Hi, a rental firm that lends out survey gear wants a mapping drone, and I want us to build it: electric, takes off and lands straight up from a field, then flies on a wing for hours. About 100 a year. Their customers aren't gentle, so a damaged wing has to be swapped for one off another unit with no fitting work. It travels in a van, so no piece over 1.5 m long once it's taken apart.

Numbers: 2.5 m span, about 1.4 m nose to tail not counting rotors. 10 kg with batteries, 12 kg at takeoff with the heaviest camera, which is 2 kg. With a 1 kg camera it should stay up 2.5 hours, surveying at 70 to 90 km/h. It should stand 4 g in gusts, a 1 m/s landing and light rain. Supply is 44.4 V, because that's what their chargers and spares suit. Cameras look straight down and are up to 90 mm square and 65 mm tall. They seat on a flat face with four M3 screws on an 80 x 80 mm square and two 3 mm dowels 80 mm apart, midway along two sides. A customer must be able to make the whole thing electrically dead from outside.

Aim for 7,000 euros a unit in parts and labour, and keep tooling under 40,000 euros in total. We have our own workshop for machining, routing, printing and assembly. Outside we can call on the usual people: composite lay-up, moulding, casting, sheet metal, plastics forming, powder printing, laser cutting, springs, finishing and circuit boards.

**Design reasoning**

## Loads before shapes

The parts chosen below come to an estimated 11.7 kg with cables. With a 2 kg camera that is 13.7 kg, so everything is sized for 13.7 kg and not for 12.

- Hover: 13.7 × 9.81 / 4 = 33.6 N a rotor. At 50 N each, full thrust is 200 N, or 1.49 times the weight.
- Gust at 4 g: the camera pulls 80 N, the packs 153 N.
- Stall: the 2.5 m span, with a chord of about 265 mm tapering to 175, gives a 0.54 m² wing. At a lift coefficient of 1.2, √(2 × 134 / (1.225 × 0.54 × 1.2)) = 18.4 m/s, or 66 km/h.

## Going up and staying up

| Choice | Option | At the brief's limits | Result |
|---|---|---|---|
| Flight | Multicopter | 12 kg on four 406 mm rotors takes about 1.7 kW; 2.5 h is 4.3 kWh, 17 kg of packs | Out |
| | Lift rotors that tilt for cruise | 6.5 in pitch at 90 km/h needs 25 / 0.165 = 151 rev/s, 9,090 rpm, before it pulls at all; the motors reach 8,200 at full thrust and about 9,770 unloaded | Out |
| | Four fixed lift rotors and a pusher | 11 in pitch needs 5,400 rpm at 90 km/h | Chosen |
| Tail | Flat tail and two fins | Three moving surfaces, and the flat one sits in the pusher's wash | Out |
| | Inverted V across both booms | Two surfaces; panels pass about 80 mm outside the pusher's disc | Chosen |
| Shells | Sandwich laminate | Wing skins about 0.5 kg at 0.6 kg/m²; hand lay-up for every set | Out on price |
| | Formed ABS, 1 mm | Wing skins about 0.9 kg | Chosen; costs mass |

## Lift rotors and booms

The rotors stand 415 mm either side and 420 mm ahead of and behind the centre. Their discs clear the wing's trailing edge by about 45 mm and the pusher's disc by about 35 mm. They hang below the booms, so their wash misses the tubes.

Each is tilted 3° inward. That gives 33.6 × sin 3° × 0.42 = 0.74 N m of yaw, in the same sense as the rotor's own drag torque of about 0.71 N m, so yaw control roughly doubles. Blind rivets in jig-drilled holes set the angle.

A 25 x 1 tube carries each pair. Full thrust puts 50 × 0.385 = 19.3 N m on it at the front wing screw. If all of that reaches the slot for the plug, where the section modulus is about 263 mm³, the stress is 73 MPa; 6061-T6 yields at about 276.

| Axis | Needs | Drive gives |
|---|---|---|
| Lift rotor, direct | 0.71 N m in hover, 1.06 at 50 N (figure of merit 0.7) | 0.8 rated, 1.15 peak |
| Pusher, direct | In cruise at 72 km/h, about 270 W at 5,000 rpm: 0.52 N m | 0.6 rated, 1.05 peak |
| Aileron | 750 Pa × 0.021 m² × 0.056 m × 0.24 = 0.21 N m at 126 km/h | 0.4 rated |
| Ruddervator | Same sum, smaller surface: 0.15 N m | 0.4 rated |

Ball bearings in the motors take the thrust. The pusher's 45 N goes through an aluminium cross into the firewall, and two plywood beams hand it to the frame ahead.

## A wing that comes apart

A one-piece wing would be 2.5 m long, so the panels part at the fuselage sides. They slide on two carbon tubes, 20 and 10 mm across. At 4 g the lift outboard of the joint is about 215 N at 0.47 m, less about 21 N m for the weight of wing and boom: 80 N m. On the main tube's 464 mm³ that is 172 MPa, to be held against the strength its maker states.

The sleeves, lock blocks and root plugs float in their ribs until they are bonded on one master jig, so that any wing should fit any fuselage. An M5 thumb screw locks each panel.

## Packs, camera and balance

Two 22.2 V, 22 Ah packs in series give 44.4 V and 977 Wh. They sit 181 mm ahead of the main joiner tube. At the tube, the balance would move 181 × 3.9 / 11.7 = 60 mm aft, to about the estimated neutral point.

The camera enters through a belly opening 100 mm wide and 128 mm long, with about 74 mm of height. Its plate hangs on four 10 N/mm dampers: 22 Hz with 2 kg, against 110 Hz from the rotors in hover. Two posts catch it if the dampers stretch.

## Legs that give

Each leg bow is a 25 x 5 strip of 7075-T6. The rear bow takes about 63 % of the mass, 4.3 kg a foot, at roughly 15 N/mm. With the rotors still carrying the weight, a 1 m/s landing gives √(15,400 × 4.3) = 257 N. Over 140 mm and 85 mm³ at the bolt holes that is about 420 MPa, some 0.85 of yield. The bows unbolt for replacement.

## Materials and processes

Injection tools for 35 different nylon pieces, at even 4,000 euros each, would cost 140,000. Powder printing needs none.

| Pieces | Material | Process | What it asks of the shape |
|---|---|---|---|
| Fuselage, wing and tail shells | ABS | Vacuum formed, trimmed | Open halves that draw off the tool |
| Frames, ribs, spar webs, floors | Plywood, 3 mm; firewall 6 | Laser cut | Flat, with slots and half-laps |
| Hatches, pods, pylons, control surfaces, servo frames | PA12 | Powder printed | Powder outlets in hollow surfaces |
| Joiners, sleeves, spar caps, tail spars | Carbon fibre | Bought | Stock sizes |
| Boom and tail tubes | 6061-T6 | Sawn, jig-drilled; booms also slotted | Plain tube |
| Motor mounts, cooler | 6061-T6 | Milled | Open pockets |
| Tail couplings, wing locks | 6061-T6 | Turned | Round |
| Payload plate, leg plates, hard points | 6061-T6 | Laser cut, drilled | Flat |
| Leg bows | 7075-T6 | Bent soft, aged, drilled | Constant strip |
| Horns, autopilot tray | Phenolic laminate | Laser cut | Flat |

Motors, controllers, propellers, servos, packs, connectors and avionics are bought.

## Leads

The packs feed a power board through an outside arming plug and a 150 A fuse; all drives at peak draw about 133 A. Pairs of 12 AWG run through plugs in the wing roots to each boom, and on from there to a controller in each pod. Each side's servos have their own 7.4 V converter. The pitot hose and the sensor leads stay in the fuselage.

Three fuses soldered to the board guard the drives, as the 150 A one alone would let a shorted lead burn: 50 A for each boom's pair and 30 A for the pusher. A pair takes 24 A in hover and peaks at 54, 8 % over its fuse, which bears that for minutes; the peaks last seconds. A fault of 68 A, 1.35 times the rating, can last half an hour before the fuse opens, and may all run in one boom lead. In still air that is about 33 W a metre and warms 12 AWG by about 95 °C, which silicone insulation stands; 14 AWG would gain about 180 °C. The pusher's 14 AWG gains about 65 °C at 41 A. The plugs in the wing roots and booms are rated at 60 A, so 68 A is 13 % too much for them: before release, stronger plugs must go in, or 40 A fuses, which hold such a fault to 54 A. The heat of leads and plugs inside the closed wing and booms, and the fuses' hold inside the fuselage, are to be tested.

## Building and servicing

Frames, floors, sleeves and sensors go into the open hull, then the deck closes it. Each wing is built up in its lower skin and closed by the upper one. Booms are bonded and riveted; drives and servos follow.

In the field the order is joiners, wings, booms, tail, packs, battery hatch, and the arming plug last. That takes two thumb screws, six M4 screws and the hatch's six M3. Servos come out through covers in the skins.

## Against the brief

- **Span and length:** met, 2.50 m and 1.40 m.
- **Packed length:** met. A boom is 1.28 m, or 1.42 m with a blade pointing forward, of 1.5 m allowed.
- **10 and 12 kg:** missed, at an estimated 11.7 and 13.7 kg. ABS, nylon and aluminium are the price of cheap tooling. Laminated wing skins would save only about 0.4 kg of the 1.7 over, and the larger wing that 70 km/h needs adds to it: will you accept the heavier aircraft?
- **2.5 hours with 1 kg:** to be tested at 72 km/h, missed at 90. An estimated 320 W of cruise at 72 km/h takes 800 Wh and three minutes of hover about 107, which leaves 7 % for reserve and ageing packs; the larger wing or flying faster may use that up. At 90 the speed alone does: even at the same drag, 320 × 90 / 72 = 400 W takes 1,000 Wh. And 72 is only 13 % above the 64 km/h stall with 1 kg, so it too needs the larger wing. Larger packs add mass, so is 2.5 hours at 72 enough?
- **70 to 90 km/h:** missed at the low end. With 2 kg, 70 is only 6 % above stall, so fly at 80 or more. To fly at 70 with that margin, the wing needs 0.54 × (80 / 70)² = 0.71 m², and somewhat more to carry the mass it adds; that costs cruise power and crowds the rotors. The top end is to be tested.
- **4 g and 1 m/s:** to be tested, on a loaded wing and by drop. The rear bow has the least margin; its sum omits the notch at the bolt holes and repeated landings, which must be worked out.
- **Rain:** to be tested. Boom screws lie in sealed wells, but the belly cover and the pods have open vents, and the pods' air passes over the speed controllers: these and the power board must be coated against water.
- **44.4 V and camera fit:** met, by two 22.2 V packs in series, and by 100 x 128 x 74 mm of room for 90 x 90 x 65, with the screws and dowels at 80 mm. Whether the firm's chargers and spares suit separate 22.2 V packs is to be asked.
- **Dead from outside:** met, by pulling the arming plug; only the packs and their leads up to the plug stay live.
- **Wing swap:** to be tested across the first units, tail included: the hard points aim the booms at it, so the jig must set them too.
- **100 a year, unit cost and tooling:** not costed. Formed shells, printed nylon and laser-cut frames are chosen for them, but quotes for the parts, seven forming tools (the tail's skins share one) and the jigs must bear that out before release.

One more weak spot must go: without packs the balance lies only about 50 mm ahead of the rear feet's edge, so it tips back easily. The rear bow must move aft, the belly's flat with it, and the cooler out of its way; how far depends on the balance without packs.

The model that follows doesn't have the moved bow or the larger wing yet. Both hold up its release, because the shells' forming tools depend on them.

design.py (build123d, millimetres) builds the pieces and their assembly, and ends with product, the parts list, where each made piece names the folder of its shop programs. Its other words: bodies: what moves as one, the first standing still; joins: how the copies of a body hold; joints: a tree, each at 0 in the pose drawn; loops: pins that close a linkage; cables: drawn only; order: each copy with the way it comes from, and how far; show: about six seconds of the product at work; carries: the load of its use; yearly: how many are made in a year; spec: the ratings, loads, sizes and flows of such a product; drives: what moves each axis; tools: tool points with their payload; balances: it walks, flies, swims or balances. Part 1 of 4:

FILE: design.py
"""Electric lift-plus-cruise drone: blended fuselage, two booms, four underslung rotors, a pusher and an inverted V tail.
The nose points to -y, port is +x, and y = 0 is the centre of the rotors."""

import bisect
import functools
import math

from build123d import *


# ---- Shells and frames
PLY = 3
THICK_PLY = 6
GLUE = 0.1  # bond line
SLIDE = 0.2  # play all round, where a sintered piece slides on
M3_HOLE, M4_HOLE, M5_HOLE = 3.4, 4.5, 5.5
M3_SINK, M4_SINK = 6.9, 9.2  # for ISO 10642
M3_CLINCH, M4_CLINCH = 4.2, 5.4  # seats of self-clinching nuts
RIM = 0.08  # each half shell stops this far from its parting
EDGE = 0.6  # half the thickness of a trailing edge
SEAM_Z = 298  # parting of hull and deck, behind the wing's nose
CREASE_Y, CREASE_SLOPE = -76, 0.186  # from here the parting runs down to the nose as a crease
SHOULDER = 208  # the wing panels part from the fuselage here
TRANSOM = 300
BODY_WALL = 1.2
BELLY = 153
# Lengthwise sections of the fuselage. x, nose, tail, crown, belly, flat belly from and to, and how sharp brow, chin and stern are
BODY = (
    (0, -503, 404, 333, BELLY, -368, 175, 0.14, 0.22, 0.4),
    (22, -497, 386, 332.5, BELLY, -360, 175, 0.16, 0.22, 0.4),
    (44, -477, 316, 331, BELLY, -325, 173, 0.22, 0.2, 0.4),
    (64, -441, 268, 330, 155, -280, 165, 0.34, 0.16, 0.4),
    (80, -380, 240, 328.5, 170, -215, 115, 0.46, 0.12, 0.4),
    (90, -305, 226, 327.5, 197, -140, 60, 0.44, 0.08, 0.5),
    (97, -232, 217, 327, 226, -80, 30, 0.3, 0.04, 0.6),
    (107, -164, 210, 326, 253, -42, 5, 0.14, 0.02, 0.8),
    (125, -120, 201, 325.3, 272, -27, -15, 0.03, 0, 1.2),
    (151, -94, 192, 324.7, 281, -21, -21, 0, 0, 2),
    (180, -81, 187, 324.6, 283.6, -21, -21, 0, 0, 3),
    (208, -79, 185, 324.5, 284, -21, -21, 0, 0, 3),
    (236, -78, 183, 324.4, 284.3, -21, -21, 0, 0, 3),
)

# ---- Inside the fuselage
NOSE_FRAME_Y, WING_FRAME_Y, AFT_FRAME_Y = -302.5, -41.5, 229.5
FIREWALL_Y = 294
BEAM_X, BEAM_FOOT, BEAM_HEAD = 33, (208, 232), (244, 272)  # two beams tie the firewall to the aft frame: their tabs in each, from and to
SIDE_X = 67.5  # the two side frames
TRAY_Z, FLOOR_Z = 171.5, 244.5  # battery tray and equipment floor
TONGUE_W = 72  # the trays' tongues in the frames
BATTERY = (76, 190, 60)
BATTERY_Y = -181
STRAP_YS, STRAP_W = (BATTERY_Y - 70, BATTERY_Y + 70), 20
STOP_W, STOP_H, STOP_WALL, STOP_PEG = 24, 102, 2, 6  # a stop at each end holds both packs
PAD_H, PAD_T, PAD_FITTED = 90, 5, 3.5  # foam on the stops, which takes packs 188 to 192 long
STOP_YS = tuple(BATTERY_Y + way * (BATTERY[1] / 2 + PAD_FITTED) for way in (-1, 1))
BATTERY_PLUG_X, BATTERY_PLUG_Z = 52, 280
BATTERY_PLUG, BATTERY_POLES = (14, 29), 15  # QS9 connectors and the pitch of their contacts
BATTERY_SOCKET_L, BATTERY_PLUG_L, BATTERY_PLUG_NOSE = 22, 24, 11
BOARD = (100, 92, 1.6)
BOARD_Y = 134
BOARD_HOLES, BOARD_R, BOARD_PIN = (90, 82), 4, 5
# Where the leads plug into the power board, from its middle; it lies with its battery plug aft
BOARD_PORTS = {"plus": (20, -37.5), "minus": (20 - BATTERY_POLES, -37.5), "port": (-42, -12), "starboard": (42, -12), "pusher": (-28, -39),
               "avionics": (0, 39), "port servos": (-31, 39), "starboard servos": (31, 39)}
XT60_PITCH = 7.2
STANDOFF = 10
DAMPER_D, DAMPER_H, DAMPER_THREAD = 8, 10, 3.5
PILOT_Y, PILOT_PITCH = 50, (66, 28)  # the autopilot's tray and its gel dampers, which are far softer than the payload's
PAYLOAD_Y, PAYLOAD_PITCH, PAYLOAD_HOLES = 36, (40, 76), 80
PAYLOAD_T, PAYLOAD_DOWEL = 3, 3
WINDOW_D, WINDOW_T, WINDOW_CLEAR, WINDOW_Z = 70, 1.1, 64, BELLY + 1.6  # the payload looks down through it
CATCH_L, CATCH_HOLE, CATCH_WASHER = 15, 10, 15  # two posts catch the payload if its dampers stretch by 2
CATCH_YS = (PAYLOAD_Y - PAYLOAD_PITCH[1] / 2, PAYLOAD_Y + PAYLOAD_PITCH[1] / 2)
FUSE, FUSE_Y, FUSE_PITCH, FUSE_EAR = (48, 22, 20), 200, 58, 3
BRANCH_FUSE, BRANCH_FUSE_X, BRANCH_FUSE_Y = (14, 44, 16), 28, 2  # the drives' fuses on the power board, from its middle
PLATE = 2  # trays and backing plates
NOSE_SHELF_Y = -367
PAYLOAD_SOCKET_Z, PAYLOAD_LEAD, PUSHER_LEADS = 190, (16, 84), (28, 219)  # the last two are ways through the floor
# The pusher's controller sits on a finned cooler under the belly: 2.2 K/W in cruise, so 18 K at 8 W and 44 K in a climb
COOLER, COOLER_Y, COOLER_BASE, COOLER_SCREWS = (55, 42, 10), 202, 2, (47, 32)
COOLER_FINS, COOLER_FIN, COOLER_GAP = 8, 1.2, 4
COOLER_SEAT, COOLER_MOUTH, COOLER_HOLE = 5.5, (40, 30), 2.5

# ---- Hatches: the side of the fuselage, half width, front, back and the screws along each edge
BATTERY_HATCH = (1, 58, -287, -50, 3)
AVIONICS_HATCH = (1, 58, 22, 218, 2)
BELLY_HATCH = (-1, 57, -29, 126, 0)  # it leaves 100 x 128 clear for the payload
HATCH_SCREW_IN, HATCH_SCREW_END = 9, 28  # from the edge, and from the ends
HATCH_R, HATCH_GAP, LEDGE = 16, 0.3, 6
TAPE_IN, TAPE_W, TAPE_T, GASKET = 1, 3, 2, 1.4  # foam tape: from the edge, width, and thickness free and squeezed
LID_RIB, LID_RIB_H = 1.5, 11  # keeps a lid down on its tape between the screws
HATCH_PAD = 3.2  # depth of the pads under the screws
ANTENNA_Y, ANTENNA_D, ANTENNA_NECK, ANTENNA_TOP = -14, 47, 42, 334.8
BUTTON_X, BUTTON_Y, BUTTON_D = 88, 115, 8  # arming button, more than 200 from every propeller
ARMING_X, ARMING_Y, ARMING_DEPTH, ARMING_FLANGE = -85, 158, 20, (22, 37, 1.5)  # the arming plug, which cuts the supply from outside
PITOT_Y, PITOT_Z, PITOT_D, PITOT_STEM = -374, 150, 5.5, 5

# In 7075-T6 they spring back from a landing at 1.1 m/s with the payload. Without its packs it balances 50 ahead of the rear feet's edge
LEG_YS = (-220, 155)
LEG_T = 5
LEG_W = 25
LEG_FLAT, LEG_SPLAY, KNEE_R, FOOT_R, FOOT_CURL, TOE = 112, 30, 15, 20, 92, 4
LEG_STRAIGHT = (BELLY - LEG_T - (KNEE_R + FOOT_R) * (1 - math.sin(math.radians(LEG_SPLAY)))) / math.cos(math.radians(LEG_SPLAY))
LEG_PITCH = 44
LEG_PLATE = (66, 36, 3)
LEG_PLATE_Z = BELLY + BODY_WALL + GLUE
LEG_FRAME_GAP = 15  # a frame stands this far ahead of each bow and behind it

# ---- Wing panels, measured from their parting plane
DIHEDRAL = 0.5
WING_WALL = 1
ROOT, TIP = 209, 1250
# Sections of the wing: x, nose, tail, top, bottom
WING = (
    (180, -80, 187, 26.7, 14.3),
    (400, -73, 172, 25.3, 12.4),
    (600, -67, 158, 24, 10.7),
    (800, -61, 144, 22.8, 9),
    (980, -56, 131, 21.7, 7.5),
    (1080, -53, 124, 21, 6.7),
    (1150, -49, 118, 17.5, 6),
    (1205, -36, 110, 12.5, 5.2),
    (1240, -2, 100, 7, 4.4),
    (TIP, 34, 88, 3.6, 3.6),
)
# The wing's structure
SPAR_Y, SPAR_LAP = 14, 10  # main web, and the height at which it is half-lapped with the ribs
REAR_SPAR_Y, REAR_SPAR_LAP = 68.5, 4
NOSE_SPAR_IN = 5  # behind the leading edge: both skins close on it
CAP_W, CAP_T, CAP_L = 8, 1, 750
MAIN_JOINER = (0, 306.5, 20, 995)  # y, z, diameter, length; each joiner has 2.5 of room at both ends
REAR_JOINER = (79, 304, 10, 840)
JOINER_PAD_T, JOINER_PAD_D = 4, {MAIN_JOINER: 20, REAR_JOINER: 16}  # foam in that room takes up the tolerances and keeps the joiner centred
SLEEVE_WALL, SLEEVE_PLAY = 1, {MAIN_JOINER: 0.1, REAR_JOINER: 0.2}
SADDLE_L, SADDLE_H, SADDLE_XS = 60, 16, (243, 469)
WING_PLUGS = ((31, 16), (53, 20))  # power and signal: y and width
PLUG_Z, PLUG_H = 304, 8
LOCK_X, LOCK_Y, LOCK_D, LOCK_H, LOCK_SEAT, LOCK_BOSS, LOCK_SHANK, LOCK_THREAD = 193, -25, 28, 3, 324.6, 14, 22, 10
LOCK_RING, LOCK_RING_SEAT = (5, 1.5), (9, 1.15)  # O-ring under the head: it seals the hole and keeps the lock from shaking loose
TONGUE_FROM, TONGUE_TO, TONGUE_WIDE, TONGUE_T, TONGUE_Z = 185, 223, 14, 5, 303
TONGUE_SCREW_X, TONGUE_WELL, TONGUE_ROOF, TONGUE_FLARE = 217, 6.6, 7, 1

BOOM_X, BOOM_Z = 415, 267
BOOM_DROP = 32.8  # below the wing's parting
BOOM_D, BOOM_WALL = 25, 1
BOOM_END = 795
BOOM_SCREW_YS, WELL_D = (-35, 100), 10
WELL_WALL, WELL_SEAL = 1.5, (7, 4.5, 1)  # each screw lies in a lined well, on a sealing washer
HARD_POINT, HARD_POINT_L, HARD_POINT_TAB, HARD_POINT_H, HARD_POINT_Z = 16, 14, 9, 8, -1.5
BOOM_PLUG_Y, BOOM_PLUG, BOOM_SLOT = 42, (12, 24), (12, 34)
PYLON_W, PYLON_NOSE, PYLON_TAIL, PYLON_POST = 28, -68, 165, 12
PYLON_INSERT, PYLON_DRAIN, PYLON_GLUE_YS = 5.6, 2.5, (0, 75, 125)  # the hole for an M4 heat-set insert; drains, and where the adhesive is injected
ROTOR_Y, CANT = 420, 3
MOUNT = (34, 66, 25)
BOOM_L, TAIL_TUBE_L = 2 * ROTOR_Y - MOUNT[1], BOOM_END - ROTOR_Y - MOUNT[1] / 2
MOUNT_POCKET, MOUNT_POCKET_R, MOUNT_SEAT, MOUNT_FLOOR, MOUNT_GAP = (30, 54), 4.5, -4.5, 3.5, 58
SPIGOT_D, SPIGOT_L, SPIGOT_BORE = 22.7, 28, 19
# Two blind rivets in jig-drilled holes clock each joint of a boom, set the rotors' cant and back up the adhesive
RIVET_D, RIVET_HOLE, RIVET_HEAD, RIVET_GRIP = 3.2, 3.3, 6.7, 3.3
RIVET_Y, PYLON_RIVET_YS, PYLON_RIVET_SEAT = (MOUNT[1] + SPIGOT_L) / 2, (-60, 157), 14.5
PHASE_HOLE, PHASE_Y = 12, 20
ESC, ESC_SHIFT = (26, 38, 8), 8
POD_WALL, POD_FULL, POD_SCREWS, POD_MOUTH = 1, 2.7, (44, 56), 58
POD_VENT, POD_VENT_Y, POD_VENT_ZS = (14, 2.5), 46, (-4, -8.5)  # the motor draws air in here, over its controller
# Sections of the pods: y, half width, half height
FRONT_POD = ((-64, 3, 2), (-62, 13, 7.5), (-53, 24, 13), (-34, 32.5, 16.6), (0, 35.6, 17.9), (34, 32.5, 17.2), (58, 20, 15), (72, 14.6, 14.4), (84, 14, 14))
REAR_POD = tuple((-y, w, h) for y, w, h in FRONT_POD[:4:-1]) + FRONT_POD[4:]
COUPLING_L, COUPLING_BORE, COUPLING_SCREW = 26, 10, 18
RIB_XS = {"Root": ROOT + PLY / 2, "Inner boom": BOOM_X - (HARD_POINT + PLY) / 2, "Outer boom": BOOM_X + (HARD_POINT + PLY) / 2, "Sleeve": 502, "Servo": 694.5, "Middle": 890, "Tip": 1078.5}

# ---- Motors and propellers
# Outrunners: bell diameter, height, stator stack, bolt circle, bolt, shaft
LIFT_MOTOR = (55, 32, 12, 25, 3, 6)
PUSH_MOTOR = (50, 52, 30, 30, 4, 8)
MOTOR_FOOT = 6
HUB_PITCH, HUB_H, HUB_PLATE = 12, 4, 1.5
PUSH_Z, PUSH_HUB, PUSH_ANGLE = 255, 12, 38.6
ROTOR_ANGLES = (36, -42, 149, -139)
# Blade sections: radius, chord, pitch angle, thickness, height of the leading edge
ROTOR_BLADE = ((8, 15, 0, 3.4, -2), (20, 27, 25, 3.4, -1.8), (36, 41, 29, 3.6, 0), (55, 45, 23.5, 3.6, 1.4), (85, 46, 16.5, 3.2, 1.8), (120, 39, 12.5, 2.6, 1), (160, 28, 9, 1.8, -0.4), (190, 16, 7, 1.2, -1.2), (203, 6, 6, 0.8, -1.5))
PUSH_BLADE = ((7, 15, 10, 7, -4.6), (28, 22, 38, 7, -1), (55, 33, 36, 5, 1.5), (85, 36, 27, 4, 1), (115, 32, 21, 3.2, -0.5), (145, 25.5, 17, 2.5, -2.2), (171, 19.5, 14, 1.9, -3.5), (190.5, 12, 12, 1.2, -4.8))
CROSS_PITCH, CROSS_W, CROSS_T = 44, 13, 3  # the pusher's motor comes off on this cross, from behind
COWL_END, COWL_R = 340, 28.5
COWL_SCREWS = ((-30, 287), (30, 287), (0, 217))

# ---- Tail: X runs down a panel to the boom, Z out of it
TAIL_NOSE, TAIL_EDGE, TAIL_SPAR_Y = 720, 900, 774
TAIL_HALF, TAIL_SLOPE, TAIL_PANEL, TAIL_BEND = 11, 41, 396, 110
TAIL_TOP = BOOM_Z + TAIL_PANEL * math.sin(math.radians(TAIL_SLOPE)) + TAIL_BEND * (1 - math.cos(math.radians(TAIL_SLOPE)))
TAIL_FLAT = BOOM_X - TAIL_PANEL * math.cos(math.radians(TAIL_SLOPE)) - TAIL_BEND * math.sin(math.radians(TAIL_SLOPE))
SHOE_STUB, SPIGOT, TAIL_STUB = 27, 12, 17
TAIL_SPAR_D, TAIL_SPAR_L, TAIL_REAR_Y, TAIL_RIB_XS = 10, 390, 838.5, (-200, -292)
SHOE_R, SHOE_NOSE, BEACON_D = 16, TAIL_NOSE - 22, 5
SHOE_RELIEF = (14.3, TAIL_NOSE + 2, TAIL_SPAR_Y - 12)  # the shoe bears on its tube at both ends only: radius, from and to
SHOE_DRAIN, SHOE_DRAIN_Y = 4, BOOM_END + 8  # rain from the hinge gap leaves the shoe below its plug

# ---- Control surfaces: from, to and the horn along the span, the hinge's y and z, and the hinges' places
AILERON = (697.5, 1075.5, 728, 82, 4.3, (712, 878, 1044))
RUDDER = (-TAIL_PANEL + TAIL_STUB + 1.5, -SHOE_STUB - TAIL_STUB - 1.5, -165, 850, 0, (-350, -228, -74))
AILERON_RANGE, RUDDER_RANGE = 20, 25
SHROUD = 6  # the skins end this far ahead of a hinge
FLAP_WALL = 0.8
HINGE_D, HINGE_L, HINGE_BLOCK = 3.2, 17, (14, 9)
HORN, HORN_T, ARM, LINK, PIN, EYE = 19, 1.5, 17, 36, 2, 2.1
CLEVIS_W, CLEVIS_GAP, CLEVIS_SLOT, CLEVIS_NUT, PIN_THREAD = 5, 1.8, 7, 6, 1.6
SERVO = (35.5, 30, 10)
SERVO_MID = (21.75, -8)  # the case's middle from the arm's hub
SERVO_LUGS = ((43.5, -8), (22, 10.5))
BAY_MID, BAY, BAY_SCREWS = (22, -41), (70, 39), 62  # the servo's opening, from the horn

UP, DOWN = (Align.CENTER, Align.CENTER, Align.MIN), (Align.CENTER, Align.CENTER, Align.MAX)


# ======== Faired surfaces: each gives the point at x and at the share v of the way from nose to tail, on the upper (1) or lower (-1) side


def solve(error, a, b):
    """Where error changes its sign between a and b."""
    below = error(a) < 0
    for _ in range(36):
        middle = (a + b) / 2
        a, b = (middle, b) if (error(middle) < 0) == below else (a, middle)
    return (a + b) / 2


def fair(values, u):
    """A smooth curve along the values, from the first (u = 0) to the last."""
    k = min(max(int(u), 0), len(values) - 2)
    t = u - k
    a, b, c, d = (2 * values[0] - values[1], *values, 2 * values[-1] - values[-2])[k:k + 4]
    return (a * (1 - t) ** 3 + b * (3 * t ** 3 - 6 * t * t + 4) + c * (1 + 3 * t + 3 * t * t - 3 * t ** 3) + d * t ** 3) / 6


def faired(rows, u):
    return [fair(column, u) for column in zip(*rows)]


@functools.cache
def row_at(rows, x):
    xs = [row[0] for row in rows]
    return faired(rows, solve(lambda u: fair(xs, u) - x, -0.5, len(rows) - 0.5))


def stations(rows, steps):
    return [faired(rows, k / steps)[0] for k in range(steps * (len(rows) - 1) + 1)]


def rise(share, fullness, sharp):
    """A conic from an edge (0) to its crest (1): round at sharp = 0, else it leaves a crease."""
    height = 1 - (1 - min(max(share, 0), 1)) ** fullness
    return (math.sqrt(sharp * sharp + height) - sharp) / (math.sqrt(sharp * sharp + 1) - sharp)


def profile(x, v, nose, tail, crest, start, end, sharp):
    """nose and tail are (y, z); the crest is level from start to end."""
    y = nose[0] + (tail[0] - nose[0]) * (1 - math.cos(math.pi * v)) / 2
    if y < start:
        return Vector(x, y, nose[1] + (crest - nose[1]) * rise((y - nose[0]) / (start - nose[0]), 2.1, sharp[0]))
    return Vector(x, y, tail[1] + (crest - tail[1]) * rise((tail[0] - y) / (tail[0] - end), 2 - sharp[1] / 10, sharp[1]))


def seam(y):
    return SEAM_Z + CREASE_SLOPE * min(y - CREASE_Y, 0)


BODY_ROWS = tuple((-row[0], *row[1:]) for row in BODY[:0:-1]) + BODY
BODY_XS = stations(BODY_ROWS, 2)[1:-1]
WING_XS = stations(WING, 3)
TAIL_XS = [-TAIL_PANEL - 20, 0]


def body_point(x, v, side):
    _, nose, tail, crown, belly, start, end, brow, chin, stern = row_at(BODY_ROWS, x)
    crest = (crown, 0, 0, (brow, stern)) if side > 0 else (belly, start, end, (chin, stern))
    return profile(x, v, (nose, seam(nose)), (tail, SEAM_Z + side * EDGE), *crest)


def wing_point(x, v, side):
    _, nose, tail, top, bottom = row_at(WING, x)
    crest = nose + (tail - nose) * (0.3 if side > 0 else 0.22)
    return profile(x, v, (nose, 0), (tail, side * EDGE), top if side > 0 else -bottom, crest, crest, (0, 3))


def tail_point(x, v, side):
    return profile(x, v, (TAIL_NOSE, 0), (TAIL_EDGE, side * EDGE), side * TAIL_HALF, TAIL_SPAR_Y, TAIL_SPAR_Y, (0, 3))


def normal(surface, x, v, side):
    across = surface(x + 0.001, v, side) - surface(x, v, side)
    along = surface(x, min(v + 0.0001, 1), side) - surface(x, max(v - 0.0001, 0), side)
    return across.normalized().cross(along.normalized()).normalized() * side


def chord(surface, x):
    return surface(x, 0, 1).Y, surface(x, 1, 1).Y


def spot(surface, x, y, side):
    """The point of a surface over (x, y), and its outward normal."""
    nose, tail = chord(surface, x)
    v = math.acos(min(max(1 - 2 * (y - nose) / (tail - nose), -1), 1)) / math.pi
    return surface(x, v, side), normal(surface, x, v, side)


def level(surface, x, y, side, depth=0):
    """The height of what lies that deep under a surface."""
    point, out = spot(surface, x, y, side)
    return point.Z - depth / out.Z


def seat(surface, x, y, side, depth=0):
    """A place square to a surface, with its X across the aircraft."""
    point, out = spot(surface, x, y, side)
    return Plane(point - out * depth, x_dir=Vector(0, 1, 0).cross(out), z_dir=out).location


def inset(surface, x, y, side, depth, across, thick):
    """Where the edge of a plate meets the inside of a shell: the plate stands at (x, y), square to across."""
    wanted = Vector(x, y).dot(across)
    for _ in range(4):
        point, out = spot(surface, x, y, side)
        point -= out * (depth + abs(out.dot(across)) * thick / 2)
        miss = wanted - point.dot(across)
        x, y = x + miss * across.X, y + miss * across.Y
    return point


def curve(points):
    return Edge.make_spline(points, parameters=list(range(len(points))))


def ring(first, second):
    """Two curves that run the same way, joined at their ends."""
    ends = [Edge.make_line(a, b) for a, b in ((first[-1], second[-1]), (second[0], first[0])) if (a - b).length > 1e-6]
    return Wire([curve(first), curve(second[::-1]), *ends])


def hump(surface, xs, side, depth, floor):
    """All that lies between one side of a surface, taken that deep, and a level floor past its parting."""
    wires = []
    for x in xs:
        end, points = x in (xs[0], xs[-1]), []
        for v in (k / 48 for k in range(49)):
            at = x + end * depth * normal(surface, x, v, side).X  # the ends stay flat
            point = surface(at, v, side) - normal(surface, at, v, side) * depth
            points.append(Vector(x, point.Y, point.Z) if end else point)
        first, last = (Vector(p.X, p.Y + way * 0.1 * abs(floor - p.Z), floor) for p, way in ((points[0], -1), (points[-1], 1)))
        wires.append(Wire([curve(points), Edge.make_line(points[-1], last), Edge.make_line(last, first), Edge.make_line(first, points[0])]))
    return Solid.make_loft(wires, ruled=len(xs) == 2)


def layer(surface, side, x0, x1, y0, y1, near, far):
    """What lies between two depths under a patch of a surface."""
    xs, ys = ([a + (b - a) * k / 12 for k in range(13)] for a, b in ((x0, x1), (y0, y1)))
    height = lambda x, y, depth: level(surface, x, y, side, depth) if depth >= 0 else level(surface, x, y, side) - side * depth
    return Solid.make_loft([ring(*([Vector(x, y, height(x, y, depth)) for y in ys] for depth in (near, far))) for x in xs])


def aerofoil(surface, x, depth=0, thick=0, end=None):
    """The section at x, that deep under the skin, with the chord along X. An inner one ends where it is 2.5 high."""
    nose, tail = chord(surface, x)
    if end is None and depth:
        end = solve(lambda y: level(surface, x, y, 1, depth) - level(surface, x, y, -1, depth) - 2.5, (nose + tail) / 2, tail)
    start, end = nose + (1.5 * depth + 0.5) * bool(depth), end or tail
    sides = []
    for side in (1, -1):
        ys = [start + (end - start) * (1 - math.cos(math.pi / 2 * k / 24)) for k in range(25)]
        points = [inset(surface, x, y, side, depth, Vector(1, 0, 0), thick) for y in ys]
        points[-1] = Vector(x, end, level(surface, x, end, side, depth + 0.02 * thick))
        sides.append([Vector(p.Y, p.Z) for p in points])
    return Face(ring(*sides[::-1]))


def spaced(points, step):
    """Even points about a step apart along a dense run of them."""
    run = [0]
    for a, b in zip(points, points[1:]):
        run.append(run[-1] + (b - a).length)
    count = max(round(run[-1] / step), 4)
    places = [(bisect.bisect(run, along := run[-1] * n / count), along) for n in range(count)]
    return [points[k] + (points[k - 1] - points[k]) * ((run[k] - along) / (run[k] - run[k - 1])) for k, along in places] + points[-1:]


def half_section(y, side, depth, thick, reach, clear):
    """Across the fuselage at y, from the middle out to reach, or until it comes within clear of the seam."""
    inside = lambda x: min(y - chord(body_point, x)[0], chord(body_point, x)[1] - y)
    width = reach if inside(reach) > 0 else solve(inside, 0, reach)
    points = [inset(body_point, width * math.sin(math.pi * k / 240), y, side, depth, Vector(0, 1, 0), thick) for k in range(121)]
    return [Vector(p.X, p.Z) for p in points if side * (p.Z - seam(y)) >= clear]


def cross_section(y, thick, reach=SHOULDER):
    """The outline of a frame that is bonded across the fuselage at y."""
    halves = [spaced(half_section(y, side, BODY_WALL + GLUE, thick, reach, 4), 7) for side in (-1, 1)]
    lower, upper = ([Vector(-p.X, p.Y) for p in half[:0:-1]] + half for half in halves)
    return Face(Wire([Edge.make_spline(lower), Edge.make_line(lower[-1], upper[-1]), Edge.make_spline(upper[::-1]), Edge.make_line(upper[0], lower[0])]))


def window(x0, x1, y0, y1, radius=0, mode=Mode.SUBTRACT):
    """A rectangle between its sides, in the sketch being drawn."""
    with Locations(((x0 + x1) / 2, (y0 + y1) / 2)):
        if radius:
            RectangleRounded(x1 - x0, y1 - y0, radius, mode=mode)
        else:
            Rectangle(x1 - x0, y1 - y0, mode=mode)


def grid(pitch, y=0):
    return [(a * pitch[0] / 2, y + b * pitch[1] / 2) for a in (1, -1) for b in (1, -1)]


def flat(sketch, thick=PLY):
    """A piece cut from sheet, with its middle plane at z = 0."""
    with BuildPart() as plate:
        extrude(sketch, amount=thick / 2, dir=(0, 0, 1), both=True)
    return plate.part


def mirrored(part):
    with BuildPart() as other:
        add(mirror(part, Plane.YZ, mode=Mode.PRIVATE))
    return other.part


# ======== Frames of reference

WING_AT = Pos(BOOM_X, 0, BOOM_Z) * Rot(0, -DIHEDRAL, 0) * Pos(-BOOM_X, 0, BOOM_DROP)
BOOM_AT = Pos(BOOM_X, 0, BOOM_Z)
PYLON_AT = BOOM_AT * Rot(0, -DIHEDRAL, 0)
TAIL_AT = BOOM_AT * Rot(0, TAIL_SLOPE, 0)
ACROSS = Rot(90, 0, 0)  # a flat piece that stands across the aircraft
ALONG = Plane.YZ.location  # one that stands along it
AFT = Rot(-90, 0, 0)  # a round piece whose axis points aft
COOLER_AT = seat(body_point, 0, COOLER_Y, -1, -COOLER_SEAT)


def in_wing(x, z):
    """The height over the wing's parting, at x, of a level line at z."""
    return (WING_AT.inverse() * Pos(x, 0, z)).position.Z


# ======== Fuselage


def past_seam(side, gap=RIM):
    """All that lies beyond the rim of the deck (1) or the hull (-1)."""
    rim = [(y, seam(y) + side * gap) for y in (-560, CREASE_Y, 460)]
    corners = [*rim, (460, SEAM_Z - side * 200), (-560, SEAM_Z - side * 200)]
    return Solid.extrude(Face(Wire.make_polygon([(-260, y, z) for y, z in corners])), (520, 0, 0))


def body_hump(side, depth):
    return hump(body_point, BODY_XS, side, depth, SEAM_Z + 10 if side < 0 else seam(-560))


def body_shell(side):
    with BuildPart() as shell:
        add(body_hump(side, 0))
        add(past_seam(side), mode=Mode.SUBTRACT)
        with Locations((0, TRANSOM - 500, SEAM_Z)):
            Box(2 * SHOULDER, 1000, 400, mode=Mode.INTERSECT)
        add(body_hump(side, BODY_WALL), mode=Mode.SUBTRACT)
    return shell.part


def hatch_outline(hatch, grow=0):
    _, half, front, back, _ = hatch
    with BuildSketch() as outline:
        window(-half - grow, half + grow, front - grow, back + grow, HATCH_R + grow, Mode.ADD)
    return outline.sketch


def hatch_layer(hatch, near, far):
    side, half, front, back, _ = hatch
    return layer(body_point, side, -half - LEDGE - 1, half + LEDGE + 1, front - LEDGE - 1, back + LEDGE + 1, near, far)


def hatch_screws(hatch):
    """A hatch with no screws along its edges has two at each end, which leaves its whole width open."""
    _, half, front, back, count = hatch
    if not count:
        return grid((2 * (half - HATCH_SCREW_END), back - front - 2 * HATCH_SCREW_IN), (front + back) / 2)
    pitch = (back - front - 2 * HATCH_SCREW_END) / (count - 1)
    return [(way * (half - HATCH_SCREW_IN), front + HATCH_SCREW_END + pitch * k) for k in range(count) for way in (1, -1)]


def hatch_seats(hatch, depth=0):
    return [seat(body_point, x, y, hatch[0], depth) for x, y in hatch_screws(hatch)]


def seal_line(hatch, inside):
    """That far inside a hatch's edge, and round the inside of each screw, so that no hole passes the seal by."""
    with BuildSketch() as line:
        add(hatch_outline(hatch, -inside))
        with Locations(*((x + math.copysign(10, x), y) for x, y in hatch_screws(hatch))):
            SlotCenterToCenter(20, 8 + 2 * inside, mode=Mode.SUBTRACT)
        corners = [v for v in line.vertices() if abs(v.X) > hatch[1] - inside - 0.01 and hatch[2] + HATCH_R + 0.1 < v.Y < hatch[3] - HATCH_R - 0.1]
        fillet(corners, 7 - inside)
    return line.sketch


def seal_band(hatch, inside, width, near, far):
    with BuildPart() as band:
        add(hatch_layer(hatch, near, far))
        extrude(seal_line(hatch, inside), amount=400, mode=Mode.INTERSECT)
        extrude(seal_line(hatch, inside + width), amount=400, mode=Mode.SUBTRACT)
    return band.part


LEG_HOLES = [(x, y) for y in LEG_YS for x in (LEG_PITCH / 2, -LEG_PITCH / 2)]
DECK_HOLES = ((0, ANTENNA_Y, ANTENNA_NECK + 2 * GLUE), (BUTTON_X, BUTTON_Y, BUTTON_D + 0.6), (LOCK_X, LOCK_Y, LOCK_BOSS + 2 * GLUE), (-LOCK_X, LOCK_Y, LOCK_BOSS + 2 * GLUE),
              (ARMING_X, ARMING_Y, BATTERY_PLUG[0] + 3, BATTERY_PLUG[1] + 3))
HULL_HOLES = (*((x, y, M4_HOLE) for x, y in LEG_HOLES), (0, PITOT_Y, PITOT_STEM + 2 * GLUE), (0, COOLER_Y + 1, COOLER_MOUTH[0] + 1, COOLER_MOUTH[1] + 1))


def body_openings(hatches, holes):
    with BuildSketch() as openings:
        add([hatch_outline(hatch) for hatch in hatches])
        for x, y, *size in holes:
            with Locations((x, y)):
                if len(size) == 1:
                    Circle(size[0] / 2)
                else:
                    RectangleRounded(*size, 2)
    return openings.sketch


def opened(side, hatches, holes):
    with BuildPart() as shell:
        add(body_shell(side))
        extrude(body_openings(hatches, holes), amount=400, mode=Mode.SUBTRACT)
    return shell.part


def make_hull():
    return opened(-1, [BELLY_HATCH], HULL_HOLES)


def make_deck():
    return opened(1, [BATTERY_HATCH, AVIONICS_HATCH], DECK_HOLES)


def hatch_lid(hatch, vents=0):
    with BuildPart() as lid:
        add(hatch_layer(hatch, 0, BODY_WALL))
        extrude(hatch_outline(hatch, -HATCH_GAP), amount=400, mode=Mode.INTERSECT)
        with Locations(*hatch_seats(hatch, 0.6)):
            Cylinder(4.3, HATCH_PAD - 0.6, align=DOWN)
        with Locations(*hatch_seats(hatch, -0.5)):
            CounterSinkHole(M3_HOLE / 2, M3_SINK / 2 + 0.5, 6, 90)
        if vents:  # cooling air comes in here and leaves round the pusher's motor
            with BuildSketch():
                with Locations((0, hatch[3] - 32)):
                    with GridLocations(9, 0, vents, 1):
                        SlotOverall(24, 4, 90)
            extrude(amount=400, mode=Mode.SUBTRACT)
        else:
            add(seal_band(hatch, TAPE_IN + TAPE_W + 1, LID_RIB, BODY_WALL / 2, LID_RIB_H))
    return lid.part


def hatch_frame(hatch, gap, opening):
    """Bonded under the opening: a ledge that lies a gap below the lid, and blind bosses for inserts."""
    with BuildPart() as rebate:
        add(hatch_layer(hatch, -1, BODY_WALL + gap))
        extrude(hatch_outline(hatch), amount=400, mode=Mode.INTERSECT)
    with BuildPart() as frame:
        add(hatch_layer(hatch, BODY_WALL + GLUE, 5))
        extrude(hatch_outline(hatch, LEDGE), amount=400, mode=Mode.INTERSECT)
        extrude(opening, amount=400, mode=Mode.SUBTRACT)
        add(rebate.part, mode=Mode.SUBTRACT)
        with Locations(*hatch_seats(hatch, HATCH_PAD)):
            Cylinder(4.5, 7.5, align=DOWN)
            Cylinder(4.6, 4, align=UP, mode=Mode.SUBTRACT)
            Cylinder(2, 6.2, align=DOWN, mode=Mode.SUBTRACT)
    return frame.part


def sealed_frame(hatch):
    return hatch_frame(hatch, GASKET, seal_line(hatch, TAPE_IN + TAPE_W + 0.5))


def hatch_gasket(hatch):
    return seal_band(hatch, TAPE_IN, TAPE_W, BODY_WALL + GASKET - TAPE_T, BODY_WALL + GASKET)


def make_battery_hatch():
    return hatch_lid(BATTERY_HATCH)


def make_avionics_hatch():
    return hatch_lid(AVIONICS_HATCH)


def make_belly_cover():
    with BuildPart() as cover:
        add(hatch_lid(BELLY_HATCH, vents=7))
        with Locations((0, PAYLOAD_Y, WINDOW_Z + WINDOW_T + 0.5)):
            Cylinder(WINDOW_D / 2 + 2, WINDOW_T + 1.3, align=DOWN)
            CounterBoreHole(WINDOW_CLEAR / 2, WINDOW_D / 2 + 2 * GLUE, WINDOW_T + 0.5, 5)
    return cover.part


def make_battery_hatch_frame():
    return sealed_frame(BATTERY_HATCH)


def make_avionics_hatch_frame():
    return sealed_frame(AVIONICS_HATCH)


def make_belly_frame():
    return hatch_frame(BELLY_HATCH, 0.3, hatch_outline(BELLY_HATCH, -LEDGE - 1))


PUSH_LEADS_Z = PUSH_Z - PUSH_MOTOR[0] / 2 + 6
SIDE_IN = SIDE_X - PLY / 2
SIDE_LAP = 262  # height at which the side frames are half-lapped with the wing frame
SHOULDER_RIB_X = SHOULDER - 0.2 - PLY / 2


def make_nose_frame():
    with BuildSketch() as frame:
        add(cross_section(NOSE_FRAME_Y, PLY))
        window(-TONGUE_W / 2 - GLUE, TONGUE_W / 2 + GLUE, TRAY_Z - PLY / 2, TRAY_Z + PLY / 2 + 2 * GLUE)
        window(-56, -6, TRAY_Z + 12, 280, 12)
        window(6, 56, TRAY_Z + 12, 280, 12)
    return flat(frame.sketch)


def make_wing_frame():
    with BuildSketch() as frame:
        add(cross_section(WING_FRAME_Y, PLY, SHOULDER))
        window(-SHOULDER_RIB_X + PLY / 2, SHOULDER_RIB_X - PLY / 2, 0, 400, mode=Mode.INTERSECT)
        for z in (TRAY_Z, FLOOR_Z):
            window(-TONGUE_W / 2 - GLUE, TONGUE_W / 2 + GLUE, z - PLY / 2, z + PLY / 2 + 2 * GLUE)
        window(-52, 52, TRAY_Z + 14, FLOOR_Z - 12, 12)
        window(-36, 36, FLOOR_Z + 10, 314, 12)
        for x in (-1, 1):
            window(x * SIDE_X - PLY / 2 - GLUE, x * SIDE_X + PLY / 2 + GLUE, SIDE_LAP, 400)
            with Locations((x * BATTERY_PLUG_X, BATTERY_PLUG_Z)):
                Rectangle(BATTERY_PLUG[0] + 2 * GLUE, BATTERY_PLUG[1] + 2 * GLUE, mode=Mode.SUBTRACT)
            with Locations((x * 97, 296)):
                Circle(16, mode=Mode.SUBTRACT)
            with Locations((x * 148, 302)):
                SlotOverall(46, 16, mode=Mode.SUBTRACT)
    return flat(frame.sketch)


def leg_frame(y, top):
    """Two stand on each leg's backing plate, between the side frames, and keep it from twisting."""
    with BuildSketch() as frame:
        add(cross_section(y, PLY, 110))
        window(-SIDE_IN, SIDE_IN, 0, top - PLY / 2, mode=Mode.INTERSECT)
        window(-LEG_PLATE[0] / 2 - 0.5, LEG_PLATE[0] / 2 + 0.5, 0, LEG_PLATE_Z + LEG_PLATE[2])
    return frame.sketch


def make_front_leg_frame():
    return flat(leg_frame(LEG_YS[0] - LEG_FRAME_GAP, TRAY_Z))


def make_rear_leg_frame():
    with BuildSketch() as frame:
        add(leg_frame(LEG_YS[1] + LEG_FRAME_GAP, FLOOR_Z))
        window(-56, -10, BELLY + 18, FLOOR_Z - 11, 10)
        window(10, 56, BELLY + 18, FLOOR_Z - 11, 10)
        with Locations((0, PAYLOAD_SOCKET_Z)):
            Rectangle(PLUG_H + 2 * GLUE, WING_PLUGS[1][1] + 2 * GLUE, mode=Mode.SUBTRACT)
    return flat(frame.sketch)


def beam_slots(tab):
    for x in (BEAM_X, -BEAM_X):
        window(x - PLY / 2 - GLUE, x + PLY / 2 + GLUE, tab[0] - GLUE, tab[1] + GLUE)


def make_aft_frame():
    with BuildSketch() as frame:
        add(cross_section(AFT_FRAME_Y, PLY))
        window(-TONGUE_W / 2 - GLUE, TONGUE_W / 2 + GLUE, FLOOR_Z - PLY / 2, 270)
        window(-50, 50, FLOOR_Z + 8, 302, 14)
        window(-25, 25, 180, FLOOR_Z - 12, 12)
        beam_slots(BEAM_FOOT)
    return flat(frame.sketch)


def make_firewall():
    with BuildSketch() as wall:
        add(cross_section(FIREWALL_Y, THICK_PLY))
        with Locations((0, PUSH_Z)):
            Circle(6, mode=Mode.SUBTRACT)
            with GridLocations(CROSS_PITCH, CROSS_PITCH, 2, 2):
                Circle(M3_HOLE / 2, mode=Mode.SUBTRACT)
        beam_slots(BEAM_HEAD)
        with Locations(*((way * (BEAM_X - 5), sum(BEAM_HEAD) / 2) for way in (1, -1))):
            RectangleRounded(12, 18, 3, mode=Mode.SUBTRACT)  # cooling air, beside each beam
        with Locations((0, PUSH_LEADS_Z)):
            SlotOverall(15, 7, mode=Mode.SUBTRACT)
        window(-19, 19, PUSH_Z + 25, PUSH_Z + 47, 8)  # cooling air
        with Locations(*COWL_SCREWS):
            Circle(1.1, mode=Mode.SUBTRACT)
    return flat(wall.sketch, THICK_PLY)


def make_motor_beam():
    """Its shoulders set the firewall square, and hand the pusher's thrust to the aft frame."""
    front, back = AFT_FRAME_Y + PLY / 2, FIREWALL_Y - THICK_PLY / 2
    with BuildSketch() as beam:
        Polygon((front, BEAM_FOOT[0] - 10), (back, BEAM_HEAD[0] - 14), (back, BEAM_HEAD[1] + 14), (front, BEAM_FOOT[1] + 10), align=None)
        window(front - PLY, front + 1, *BEAM_FOOT, mode=Mode.ADD)
        window(back - 1, back + THICK_PLY, *BEAM_HEAD, mode=Mode.ADD)
        with Locations(((front + back) / 2, (sum(BEAM_FOOT) + sum(BEAM_HEAD)) / 4)):
            SlotOverall(48, 22, 32, mode=Mode.SUBTRACT)
    return flat(beam.sketch)


def make_cooler_seat():
    """A flat pad, bonded under the belly round the opening for the pusher's controller."""
    with BuildPart() as pad:
        with BuildSketch(Plane(COOLER_AT)):
            RectangleRounded(COOLER[0] + 3, COOLER[1] + 3, 3)
            RectangleRounded(*COOLER_MOUTH, 2, mode=Mode.SUBTRACT)
        extrude(amount=-2 * COOLER_SEAT)
        add(layer(body_point, -1, -COOLER[0] + 20, COOLER[0] - 20, COOLER_Y - 30, COOLER_Y + 30, -GLUE, -20), mode=Mode.INTERSECT)
        with Locations(*(COOLER_AT * Pos(x, y) for x, y in grid(COOLER_SCREWS))):
            Cylinder(0.85, 2 * COOLER_SEAT, align=DOWN, mode=Mode.SUBTRACT)
    return pad.part


def make_cooler():
    with BuildPart() as cooler:
        Box(COOLER[0], COOLER[1], COOLER_BASE, align=UP)
        with GridLocations(COOLER_FIN + COOLER_GAP, 0, COOLER_FINS, 1):
            Box(COOLER_FIN, COOLER[1], COOLER[2], align=UP)
        with Locations(*grid(COOLER_SCREWS)):
            Hole(COOLER_HOLE / 2)
    return cooler.part


CROSS_HOLES, PUSH_HOLES = grid((CROSS_PITCH, CROSS_PITCH)), grid((PUSH_MOTOR[3] / math.sqrt(2),) * 2)


def cross(hole):
    with BuildSketch() as arms:
        with PolarLocations(0, 2, 45, 180):
            SlotOverall(CROSS_PITCH * math.sqrt(2) + CROSS_W, CROSS_W)
        fillet([v for v in arms.vertices() if Vector(v).length < CROSS_W], 8)
        Circle(6, mode=Mode.SUBTRACT)
        with Locations(*CROSS_HOLES):
            Circle(hole / 2, mode=Mode.SUBTRACT)
    return arms.sketch


def make_pusher_cross():
    with BuildPart() as plate:
        add(flat(cross(M3_HOLE), CROSS_T))
        with Locations(*((x, y, CROSS_T / 2) for x, y in PUSH_HOLES)):  # the motor's 4 x M4 on a circle of 30
            CounterSinkHole(M4_HOLE / 2, M4_SINK / 2, CROSS_T + 1, 90)
    return plate.part


def make_firewall_plate():
    """Bonded inside the firewall; it holds the nuts for the cross."""
    return flat(cross(M3_CLINCH), PLATE)


def make_side_frame():
    front, back = NOSE_FRAME_Y + PLY / 2, AFT_FRAME_Y - PLY / 2
    ys = [front - 4 + (back - front + 6) * k / 60 for k in range(61)]
    edges = [[inset(body_point, SIDE_X, y, side, BODY_WALL + GLUE, Vector(1, 0, 0), PLY) for y in ys] for side in (-1, 1)]
    with BuildSketch() as frame:
        add(Face(ring(*([Vector(p.Y, p.Z) for p in edge] for edge in edges))))
        window(front, back, 0, 400, mode=Mode.INTERSECT)
        window(WING_FRAME_Y - PLY / 2 - GLUE, WING_FRAME_Y + PLY / 2 + GLUE, 0, SIDE_LAP)
        for y0, y1, z0, z1 in ((-289, -212, 186, 274), (-200, -128, 228, 298), (-116, -54, 186, 306), (-28, 42, 174, 232), (54, 126, 174, 232), (19, 64, 258, 314), (96, 150, 256, 304), (162, 212, 254, 292)):
            window(y0, y1, z0, z1, 12)
        for y, z, d, _ in (MAIN_JOINER, REAR_JOINER):
            with Locations((y, z)):
                Circle(d / 2 + SLEEVE_WALL + GLUE, mode=Mode.SUBTRACT)
    return flat(frame.sketch)


def make_battery_tray():
    with BuildSketch() as tray:
        window(-SIDE_IN, SIDE_IN, NOSE_FRAME_Y + PLY / 2, WING_FRAME_Y - PLY / 2, mode=Mode.ADD)
        window(-TONGUE_W / 2, TONGUE_W / 2, NOSE_SHELF_Y, WING_FRAME_Y + PLY / 2, 1, Mode.ADD)
        for y in STRAP_YS:
            with Locations(*((x * (BATTERY[0] / 2 + 1), y) for x in (-1, 1))):
                SlotOverall(STRAP_W + 5, 4, 90, mode=Mode.SUBTRACT)
        with Locations((0, BATTERY_Y)):
            with GridLocations(32, 68, 2, 3):
                SlotOverall(46, 18, 90, mode=Mode.SUBTRACT)
        with Locations((0, BATTERY_Y + 50)):
            with GridLocations(106, 0, 2, 1):
                SlotOverall(130, 12, 90, mode=Mode.SUBTRACT)
        with Locations(*((0, y + way * STOP_W / 2) for y, way in zip(STOP_YS, (-1, 1)))):
            Circle(STOP_PEG / 2 + GLUE, mode=Mode.SUBTRACT)
    return flat(tray.sketch)


def battery_stop(depth):
    """Its face, at y = 0, takes the pad; it is pegged into the tray, and its web leans on the frame behind."""
    back = STOP_H - 22
    with BuildPart() as stop:
        with BuildSketch(Plane.YZ):
            Polygon((0, 0), (depth, 0), (depth, back), (STOP_WALL + 2, STOP_H), (0, STOP_H), align=None)
            for z in (8, back / 2 + 4):
                window(7, depth - 6, z, z + back / 2 - 12, 3)
        extrude(amount=STOP_WALL / 2, both=True)
        for size, y in (((STOP_W, STOP_WALL, STOP_H), 0), ((STOP_W, depth, STOP_WALL), 0), ((STOP_W / 2, STOP_WALL, back), depth - STOP_WALL)):
            with Locations((0, y, 0)):
                Box(*size, align=(Align.CENTER, Align.MIN, Align.MIN))
        chamfer(stop.edges().filter_by(Axis.X).group_by(Axis.Z)[-1].sort_by(Axis.Y)[0], 1)
        with Locations((0, STOP_W / 2, 0)):
            Cylinder(STOP_PEG / 2, PLY, align=DOWN)
        chamfer(stop.edges().group_by(Axis.Z)[0], 0.5)
    return stop.part


def make_front_battery_stop():
    return battery_stop(STOP_YS[0] - NOSE_FRAME_Y - PLY / 2 - GLUE)


def make_rear_battery_stop():
    return battery_stop(WING_FRAME_Y - PLY / 2 - STOP_YS[1] - GLUE)


FUSE_HOLES = [(way * FUSE_PITCH / 2, FUSE_Y) for way in (1, -1)]


def make_equipment_floor():
    front, back = WING_FRAME_Y + PLY / 2, AFT_FRAME_Y - PLY / 2
    with BuildSketch() as floor:
        Polygon((-SIDE_IN, front), (SIDE_IN, front), (SIDE_IN, 190), (50, back), (-50, back), (-SIDE_IN, 190), align=None)
        window(-TONGUE_W / 2, TONGUE_W / 2, front - PLY, back + PLY, 1, Mode.ADD)
        with Locations(*grid(BOARD_HOLES, BOARD_Y), *grid(PILOT_PITCH, PILOT_Y), *grid(PAYLOAD_PITCH, PAYLOAD_Y), *FUSE_HOLES):
            Circle(M3_HOLE / 2, mode=Mode.SUBTRACT)
        with Locations(*((0, y) for y in CATCH_YS)):
            Circle(CATCH_HOLE / 2, mode=Mode.SUBTRACT)
        with Locations((0, BOARD_Y + 4)):
            with GridLocations(17, 0, 4, 1):
                SlotOverall(76, 9, 90, mode=Mode.SUBTRACT)
        with Locations((0, PAYLOAD_Y)):
            SlotOverall(46, 26, 90, mode=Mode.SUBTRACT)
        with Locations(PAYLOAD_LEAD):
            Circle(3.5, mode=Mode.SUBTRACT)
        with Locations(PUSHER_LEADS):
            SlotOverall(20, 9, mode=Mode.SUBTRACT)
        with Locations((46, -4), (-46, -4)):
            SlotOverall(48, 18, 90, mode=Mode.SUBTRACT)
    return flat(floor.sketch)


def make_autopilot_tray():
    with BuildSketch() as tray:
        RectangleRounded(PILOT_PITCH[0] + 12, PILOT_PITCH[1] + 12, 5)
        with Locations(*grid(PILOT_PITCH)):
            Circle(M3_HOLE / 2, mode=Mode.SUBTRACT)
        with GridLocations(0, 16, 1, 2):
            SlotOverall(40, 7, mode=Mode.SUBTRACT)
    return flat(tray.sketch, PLATE)


PLATE_SCREWS, POST_SCREWS = grid(PAYLOAD_PITCH), [(0, y - PAYLOAD_Y) for y in CATCH_YS]
PAYLOAD_DOWELS = [(way * PAYLOAD_HOLES / 2, 0) for way in (1, -1)]


def payload_blank():
    with BuildSketch() as plate:
        RectangleRounded(PAYLOAD_HOLES + 12, PAYLOAD_HOLES + 12, 6)
        RectangleRounded(68, 58, 12, mode=Mode.SUBTRACT)
    return flat(plate.sketch, PAYLOAD_T)


def make_payload_plate():
    """The payload seats on its flat underside: 4 x M3 at 80 x 80, and two dowels of 3 at 80."""
    with BuildPart() as plate:
        add(payload_blank())
        with GridLocations(PAYLOAD_HOLES, PAYLOAD_HOLES, 2, 2):
            Hole(M3_CLINCH / 2)
        with Locations(*PAYLOAD_DOWELS):
            Hole(PAYLOAD_DOWEL / 2)
        with Locations(*(Pos(x, y, -PAYLOAD_T / 2) * Rot(180, 0, 0) for x, y in PLATE_SCREWS + POST_SCREWS)):
            CounterSinkHole(M3_HOLE / 2, M3_SINK / 2, PAYLOAD_T + 1, 90)
    return plate.part


def make_power_board():
    with BuildPart() as board:
        with BuildSketch():
            RectangleRounded(BOARD[0], BOARD[1], BOARD_R)
            with Locations(*grid(BOARD_HOLES)):
                Circle(1.6, mode=Mode.SUBTRACT)
            with Locations(BOARD_PORTS["plus"], BOARD_PORTS["minus"]):
                Circle(BOARD_PIN / 2, mode=Mode.SUBTRACT)
        extrude(amount=BOARD[2])
    return board.part


def make_leg_plate():
    with BuildSketch() as plate:
        RectangleRounded(LEG_PLATE[0], LEG_PLATE[1], 4)
        with GridLocations(LEG_PITCH, 0, 2, 1):
            Circle(M4_CLINCH / 2, mode=Mode.SUBTRACT)
        Circle(10, mode=Mode.SUBTRACT)
    return flat(plate.sketch, LEG_PLATE[2])


def leg_line():
    """The middle of the bar, from the belly to one toe."""
    with BuildLine() as line:
        top = Line((0, -LEG_T / 2), (LEG_FLAT / 2, -LEG_T / 2))
        knee = JernArc(top @ 1, top % 1, KNEE_R, LEG_SPLAY - 90)
        shin = Line(knee @ 1, knee @ 1 + (knee % 1) * LEG_STRAIGHT)
        foot = JernArc(shin @ 1, shin % 1, FOOT_R, FOOT_CURL)
        Line(foot @ 1, foot @ 1 + (foot % 1) * TOE)
    return line.wire()


def make_leg_bow():
    with BuildPart() as bow:
        with BuildSketch(Plane.XZ):
            trace(leg_line().edges(), line_width=LEG_T)
            mirror(about=Plane.YZ)
        extrude(amount=LEG_W / 2, both=True)
        with GridLocations(LEG_PITCH, 0, 2, 1):
            Hole(M4_HOLE / 2, LEG_T + 1)
    return bow.part

def cowl_body(depth, front, back):
    """From the transom's outline to a ring round the motor."""
    halves = [spaced(half_section(TRANSOM, side, depth, 0, SHOULDER, 0.3), 12) for side in (-1, 1)]
    rims = [[Vector(-p.X, p.Y) for p in half[:0:-1]] + half for half in halves]
    axis, wires = Vector(0, PUSH_Z), []
    for along, share in ((0, 0), (0.35, 0.34), (0.7, 0.72), (1, 1)):
        drawn = [[p + (axis + (p - axis).normalized() * (COWL_R - depth) - p) * share for p in rim] for rim in rims]
        wires.append(ring(*([Vector(p.X, front + (back - front) * along, p.Y) for p in rim] for rim in drawn)))
    return Solid.make_loft(wires)


def make_cowl():
    foot = FIREWALL_Y + THICK_PLY / 2
    with BuildPart() as room:
        add(cowl_body(1.4, TRANSOM + 0.1, COWL_END + 0.2))
        with Locations(*(Pos(x, foot, z) * AFT for x, z in COWL_SCREWS)):
            Cylinder(4.2, 45, align=UP, mode=Mode.SUBTRACT)
    with BuildPart() as cowl:
        add(cowl_body(0, TRANSOM + 0.3, COWL_END))
        add(room.part, mode=Mode.SUBTRACT)
        with Locations(*(Pos(x, foot, z) * AFT for x, z in COWL_SCREWS)):
            Cylinder(4, 5, align=UP)
            Cylinder(1.6, 10, mode=Mode.SUBTRACT)
            with Locations((0, 0, 3.5)):
                Cylinder(3, 45, align=UP, mode=Mode.SUBTRACT)
    return cowl.part


# ======== Wing


def root_holes(lift, play):
    """Sleeves, plugs and the locking tongue, in the root or shoulder rib being drawn; lift turns a height into the rib's own."""
    for y, z, d, _ in (MAIN_JOINER, REAR_JOINER):
        with Locations((y, lift(z))):
            Circle(d / 2 + SLEEVE_WALL + GLUE, mode=Mode.SUBTRACT)
    for y, width in WING_PLUGS:
        with Locations((y, lift(PLUG_Z))):
            Rectangle(width + 2 * GLUE, PLUG_H + 2 * GLUE, mode=Mode.SUBTRACT)
    with Locations((LOCK_Y, lift(TONGUE_Z + TONGUE_T / 2))):
        Rectangle(TONGUE_WIDE + play, TONGUE_T + play, mode=Mode.SUBTRACT)


def make_shoulder_rib():
    with BuildSketch() as rib:
        add(aerofoil(body_point, SHOULDER_RIB_X, BODY_WALL + GLUE, PLY))
        root_holes(lambda z: z, 0.5 + 2 * TONGUE_FLARE)
    return flat(rib.sketch)


def make_lock_block():
    """Bonded inside the shoulder; a flared mouth leads the wing's tongue in, and the lock draws it up by the joiners' play."""
    inner, outer = TONGUE_FROM - 1 - LOCK_X, SHOULDER_RIB_X - PLY / 2 - LOCK_X
    with BuildPart() as block:
        with BuildSketch(Plane.XY.offset(TONGUE_Z - 3)):
            window(inner, outer, -10.5, 10.5, 1, Mode.ADD)
        extrude(amount=TONGUE_T + 7)
        with Locations((0, 0, LOCK_SEAT)):
            Cylinder(LOCK_BOSS / 2, LOCK_SEAT - TONGUE_Z - TONGUE_T, align=DOWN)
            CounterBoreHole(M5_HOLE / 2, LOCK_RING_SEAT[0] / 2, LOCK_RING_SEAT[1], 40)
        with Locations((0, 0, TONGUE_Z + TONGUE_T + SLEEVE_PLAY[MAIN_JOINER])):
            Box(40, TONGUE_WIDE + 0.6, TONGUE_T + 0.5, align=DOWN, mode=Mode.SUBTRACT)
        chamfer(block.faces().sort_by(Axis.X)[-1].inner_wires()[0].edges(), TONGUE_FLARE)
    return block.part


def make_wing_lock():
    with BuildPart() as lock:
        Cylinder(LOCK_D / 2, LOCK_H, align=UP)
        chamfer(lock.edges().group_by(Axis.Z)[-1], 0.8)
        Cylinder(2.5, LOCK_SHANK, align=DOWN)  # M5
        chamfer(lock.edges().group_by(Axis.Z)[0], 0.5)
    return lock.part


def make_wing_tongue():
    with BuildSketch() as tongue:
        window(TONGUE_FROM, TONGUE_TO, -TONGUE_WIDE / 2, TONGUE_WIDE / 2, 3, Mode.ADD)
        with Locations((LOCK_X, 0)):
            Circle(2.5, mode=Mode.SUBTRACT)  # M5
        with Locations((TONGUE_SCREW_X, 0)):
            Circle(M3_HOLE / 2, mode=Mode.SUBTRACT)
    return flat(tongue.sketch, TONGUE_T)


def make_tongue_block():
    """A pocket round the tongue, which drains only to the wing's joint."""
    face = (WING_AT * Pos(ROOT + PLY, 0, -5)).position.X + 0.02 - TONGUE_SCREW_X
    with BuildPart() as block:
        with BuildSketch(Plane.XY.offset(TONGUE_ROOF)):
            window(face, TONGUE_TO - TONGUE_SCREW_X + 2, -9, 9, 1, Mode.ADD)
        extrude(amount=-TONGUE_ROOF - 9)
        with BuildSketch():
            window(face - 1, TONGUE_TO - TONGUE_SCREW_X + 0.5, -TONGUE_WIDE / 2 - 0.3, TONGUE_WIDE / 2 + 0.3, mode=Mode.ADD)
        extrude(amount=TONGUE_T + 0.4, mode=Mode.SUBTRACT)
        Cylinder(TONGUE_WELL / 2, TONGUE_ROOF, align=UP, mode=Mode.SUBTRACT)
        Cylinder(2, 7, align=DOWN, mode=Mode.SUBTRACT)
    return block.part


TONGUE_WELL_X = (WING_AT.inverse() * Pos(TONGUE_SCREW_X, 0, TONGUE_Z + TONGUE_ROOF)).position.X


def screw_well(x, y, floor, bore):
    """Lines the way from the upper skin down to a screw, and keeps rain out of the wing."""
    outer = bore / 2 + WELL_WALL
    with BuildPart() as well:
        with Locations((0, y, floor)):
            Cylinder(outer, 30, align=UP)
            Hole(bore / 2, 40)
        extrude(Plane.YZ * aerofoil(wing_point, x + outer, WING_WALL + GLUE), amount=outer + 1, both=True, mode=Mode.INTERSECT)
    return well.part


def make_front_well():
    return screw_well(BOOM_X, BOOM_SCREW_YS[0], HARD_POINT_Z + HARD_POINT_H, WELL_D)


def make_rear_well():
    return screw_well(BOOM_X, BOOM_SCREW_YS[1], HARD_POINT_Z + HARD_POINT_H, WELL_D)


def make_tongue_well():
    return screw_well(TONGUE_WELL_X, LOCK_Y, in_wing(TONGUE_SCREW_X, TONGUE_Z + TONGUE_ROOF) + GLUE / 2, TONGUE_WELL)


def bay_outline(flap, grow=0):
    with BuildSketch() as outline:
        with Locations((flap[2] + BAY_MID[0], flap[3] + BAY_MID[1])):
            RectangleRounded(BAY[0] + 2 * grow, BAY[1] + 2 * grow, 4 + grow)
    return outline.sketch


def cutouts(flap, side):
    """What is routed out of a skin for a control surface and its servo."""
    with BuildSketch() as openings:
        window(flap[0] - 1.5, flap[1] + 1.5, flap[3] - SHROUD, flap[3] + 100, 1.5, Mode.ADD)
        if side < 0:
            add(bay_outline(flap))
    return openings.sketch


def wing_cutouts(side):
    with BuildSketch() as openings:
        add(cutouts(AILERON, side))
        with Locations(*((BOOM_X, y) for y in BOOM_SCREW_YS)):
            Circle(WELL_D / 2 if side > 0 else PYLON_POST / 2 + 0.5)
        if side > 0:
            with Locations((TONGUE_WELL_X, LOCK_Y)):
                Circle(TONGUE_WELL / 2)
        else:
            with Locations((BOOM_X, BOOM_PLUG_Y)):
                RectangleRounded(BOOM_PLUG[0] + 1, BOOM_PLUG[1] + 1, 2)
    return openings.sketch


def skin(surface, outer_xs, inner_xs, side, start, end, openings):
    with BuildPart() as shell:
        add(hump(surface, outer_xs, side, 0, -4 * side))
        with Locations((start, 0, side * RIM)):
            Box(end - start, 2000, 50, align=(Align.MIN, Align.CENTER, Align.MIN if side > 0 else Align.MAX), mode=Mode.INTERSECT)
        add(hump(surface, inner_xs, side, WING_WALL, -4 * side), mode=Mode.SUBTRACT)
        extrude(openings, amount=50, both=True, mode=Mode.SUBTRACT)
    return shell.part


@functools.cache
def wing_skin(side):
    return skin(wing_point, WING_XS, [*WING_XS[:-1], TIP - WING_WALL], side, ROOT, TIP + 5, wing_cutouts(side))


def make_port_upper_skin():
    return wing_skin(1)


def make_port_lower_skin():
    return wing_skin(-1)


def make_starboard_upper_skin():
    return mirrored(wing_skin(1))


def make_starboard_lower_skin():
    return mirrored(wing_skin(-1))


SPAR_FROM, SPAR_TO = ROOT + PLY, RIB_XS["Tip"] - PLY / 2
NOSE_SPAR_Y = chord(wing_point, SPAR_FROM)[0] + NOSE_SPAR_IN
SWEEP = math.atan2(chord(wing_point, SPAR_TO)[0] - chord(wing_point, SPAR_FROM)[0], SPAR_TO - SPAR_FROM)


def nose_spar_y(x):
    return NOSE_SPAR_Y + (x - SPAR_FROM) * math.tan(SWEEP)
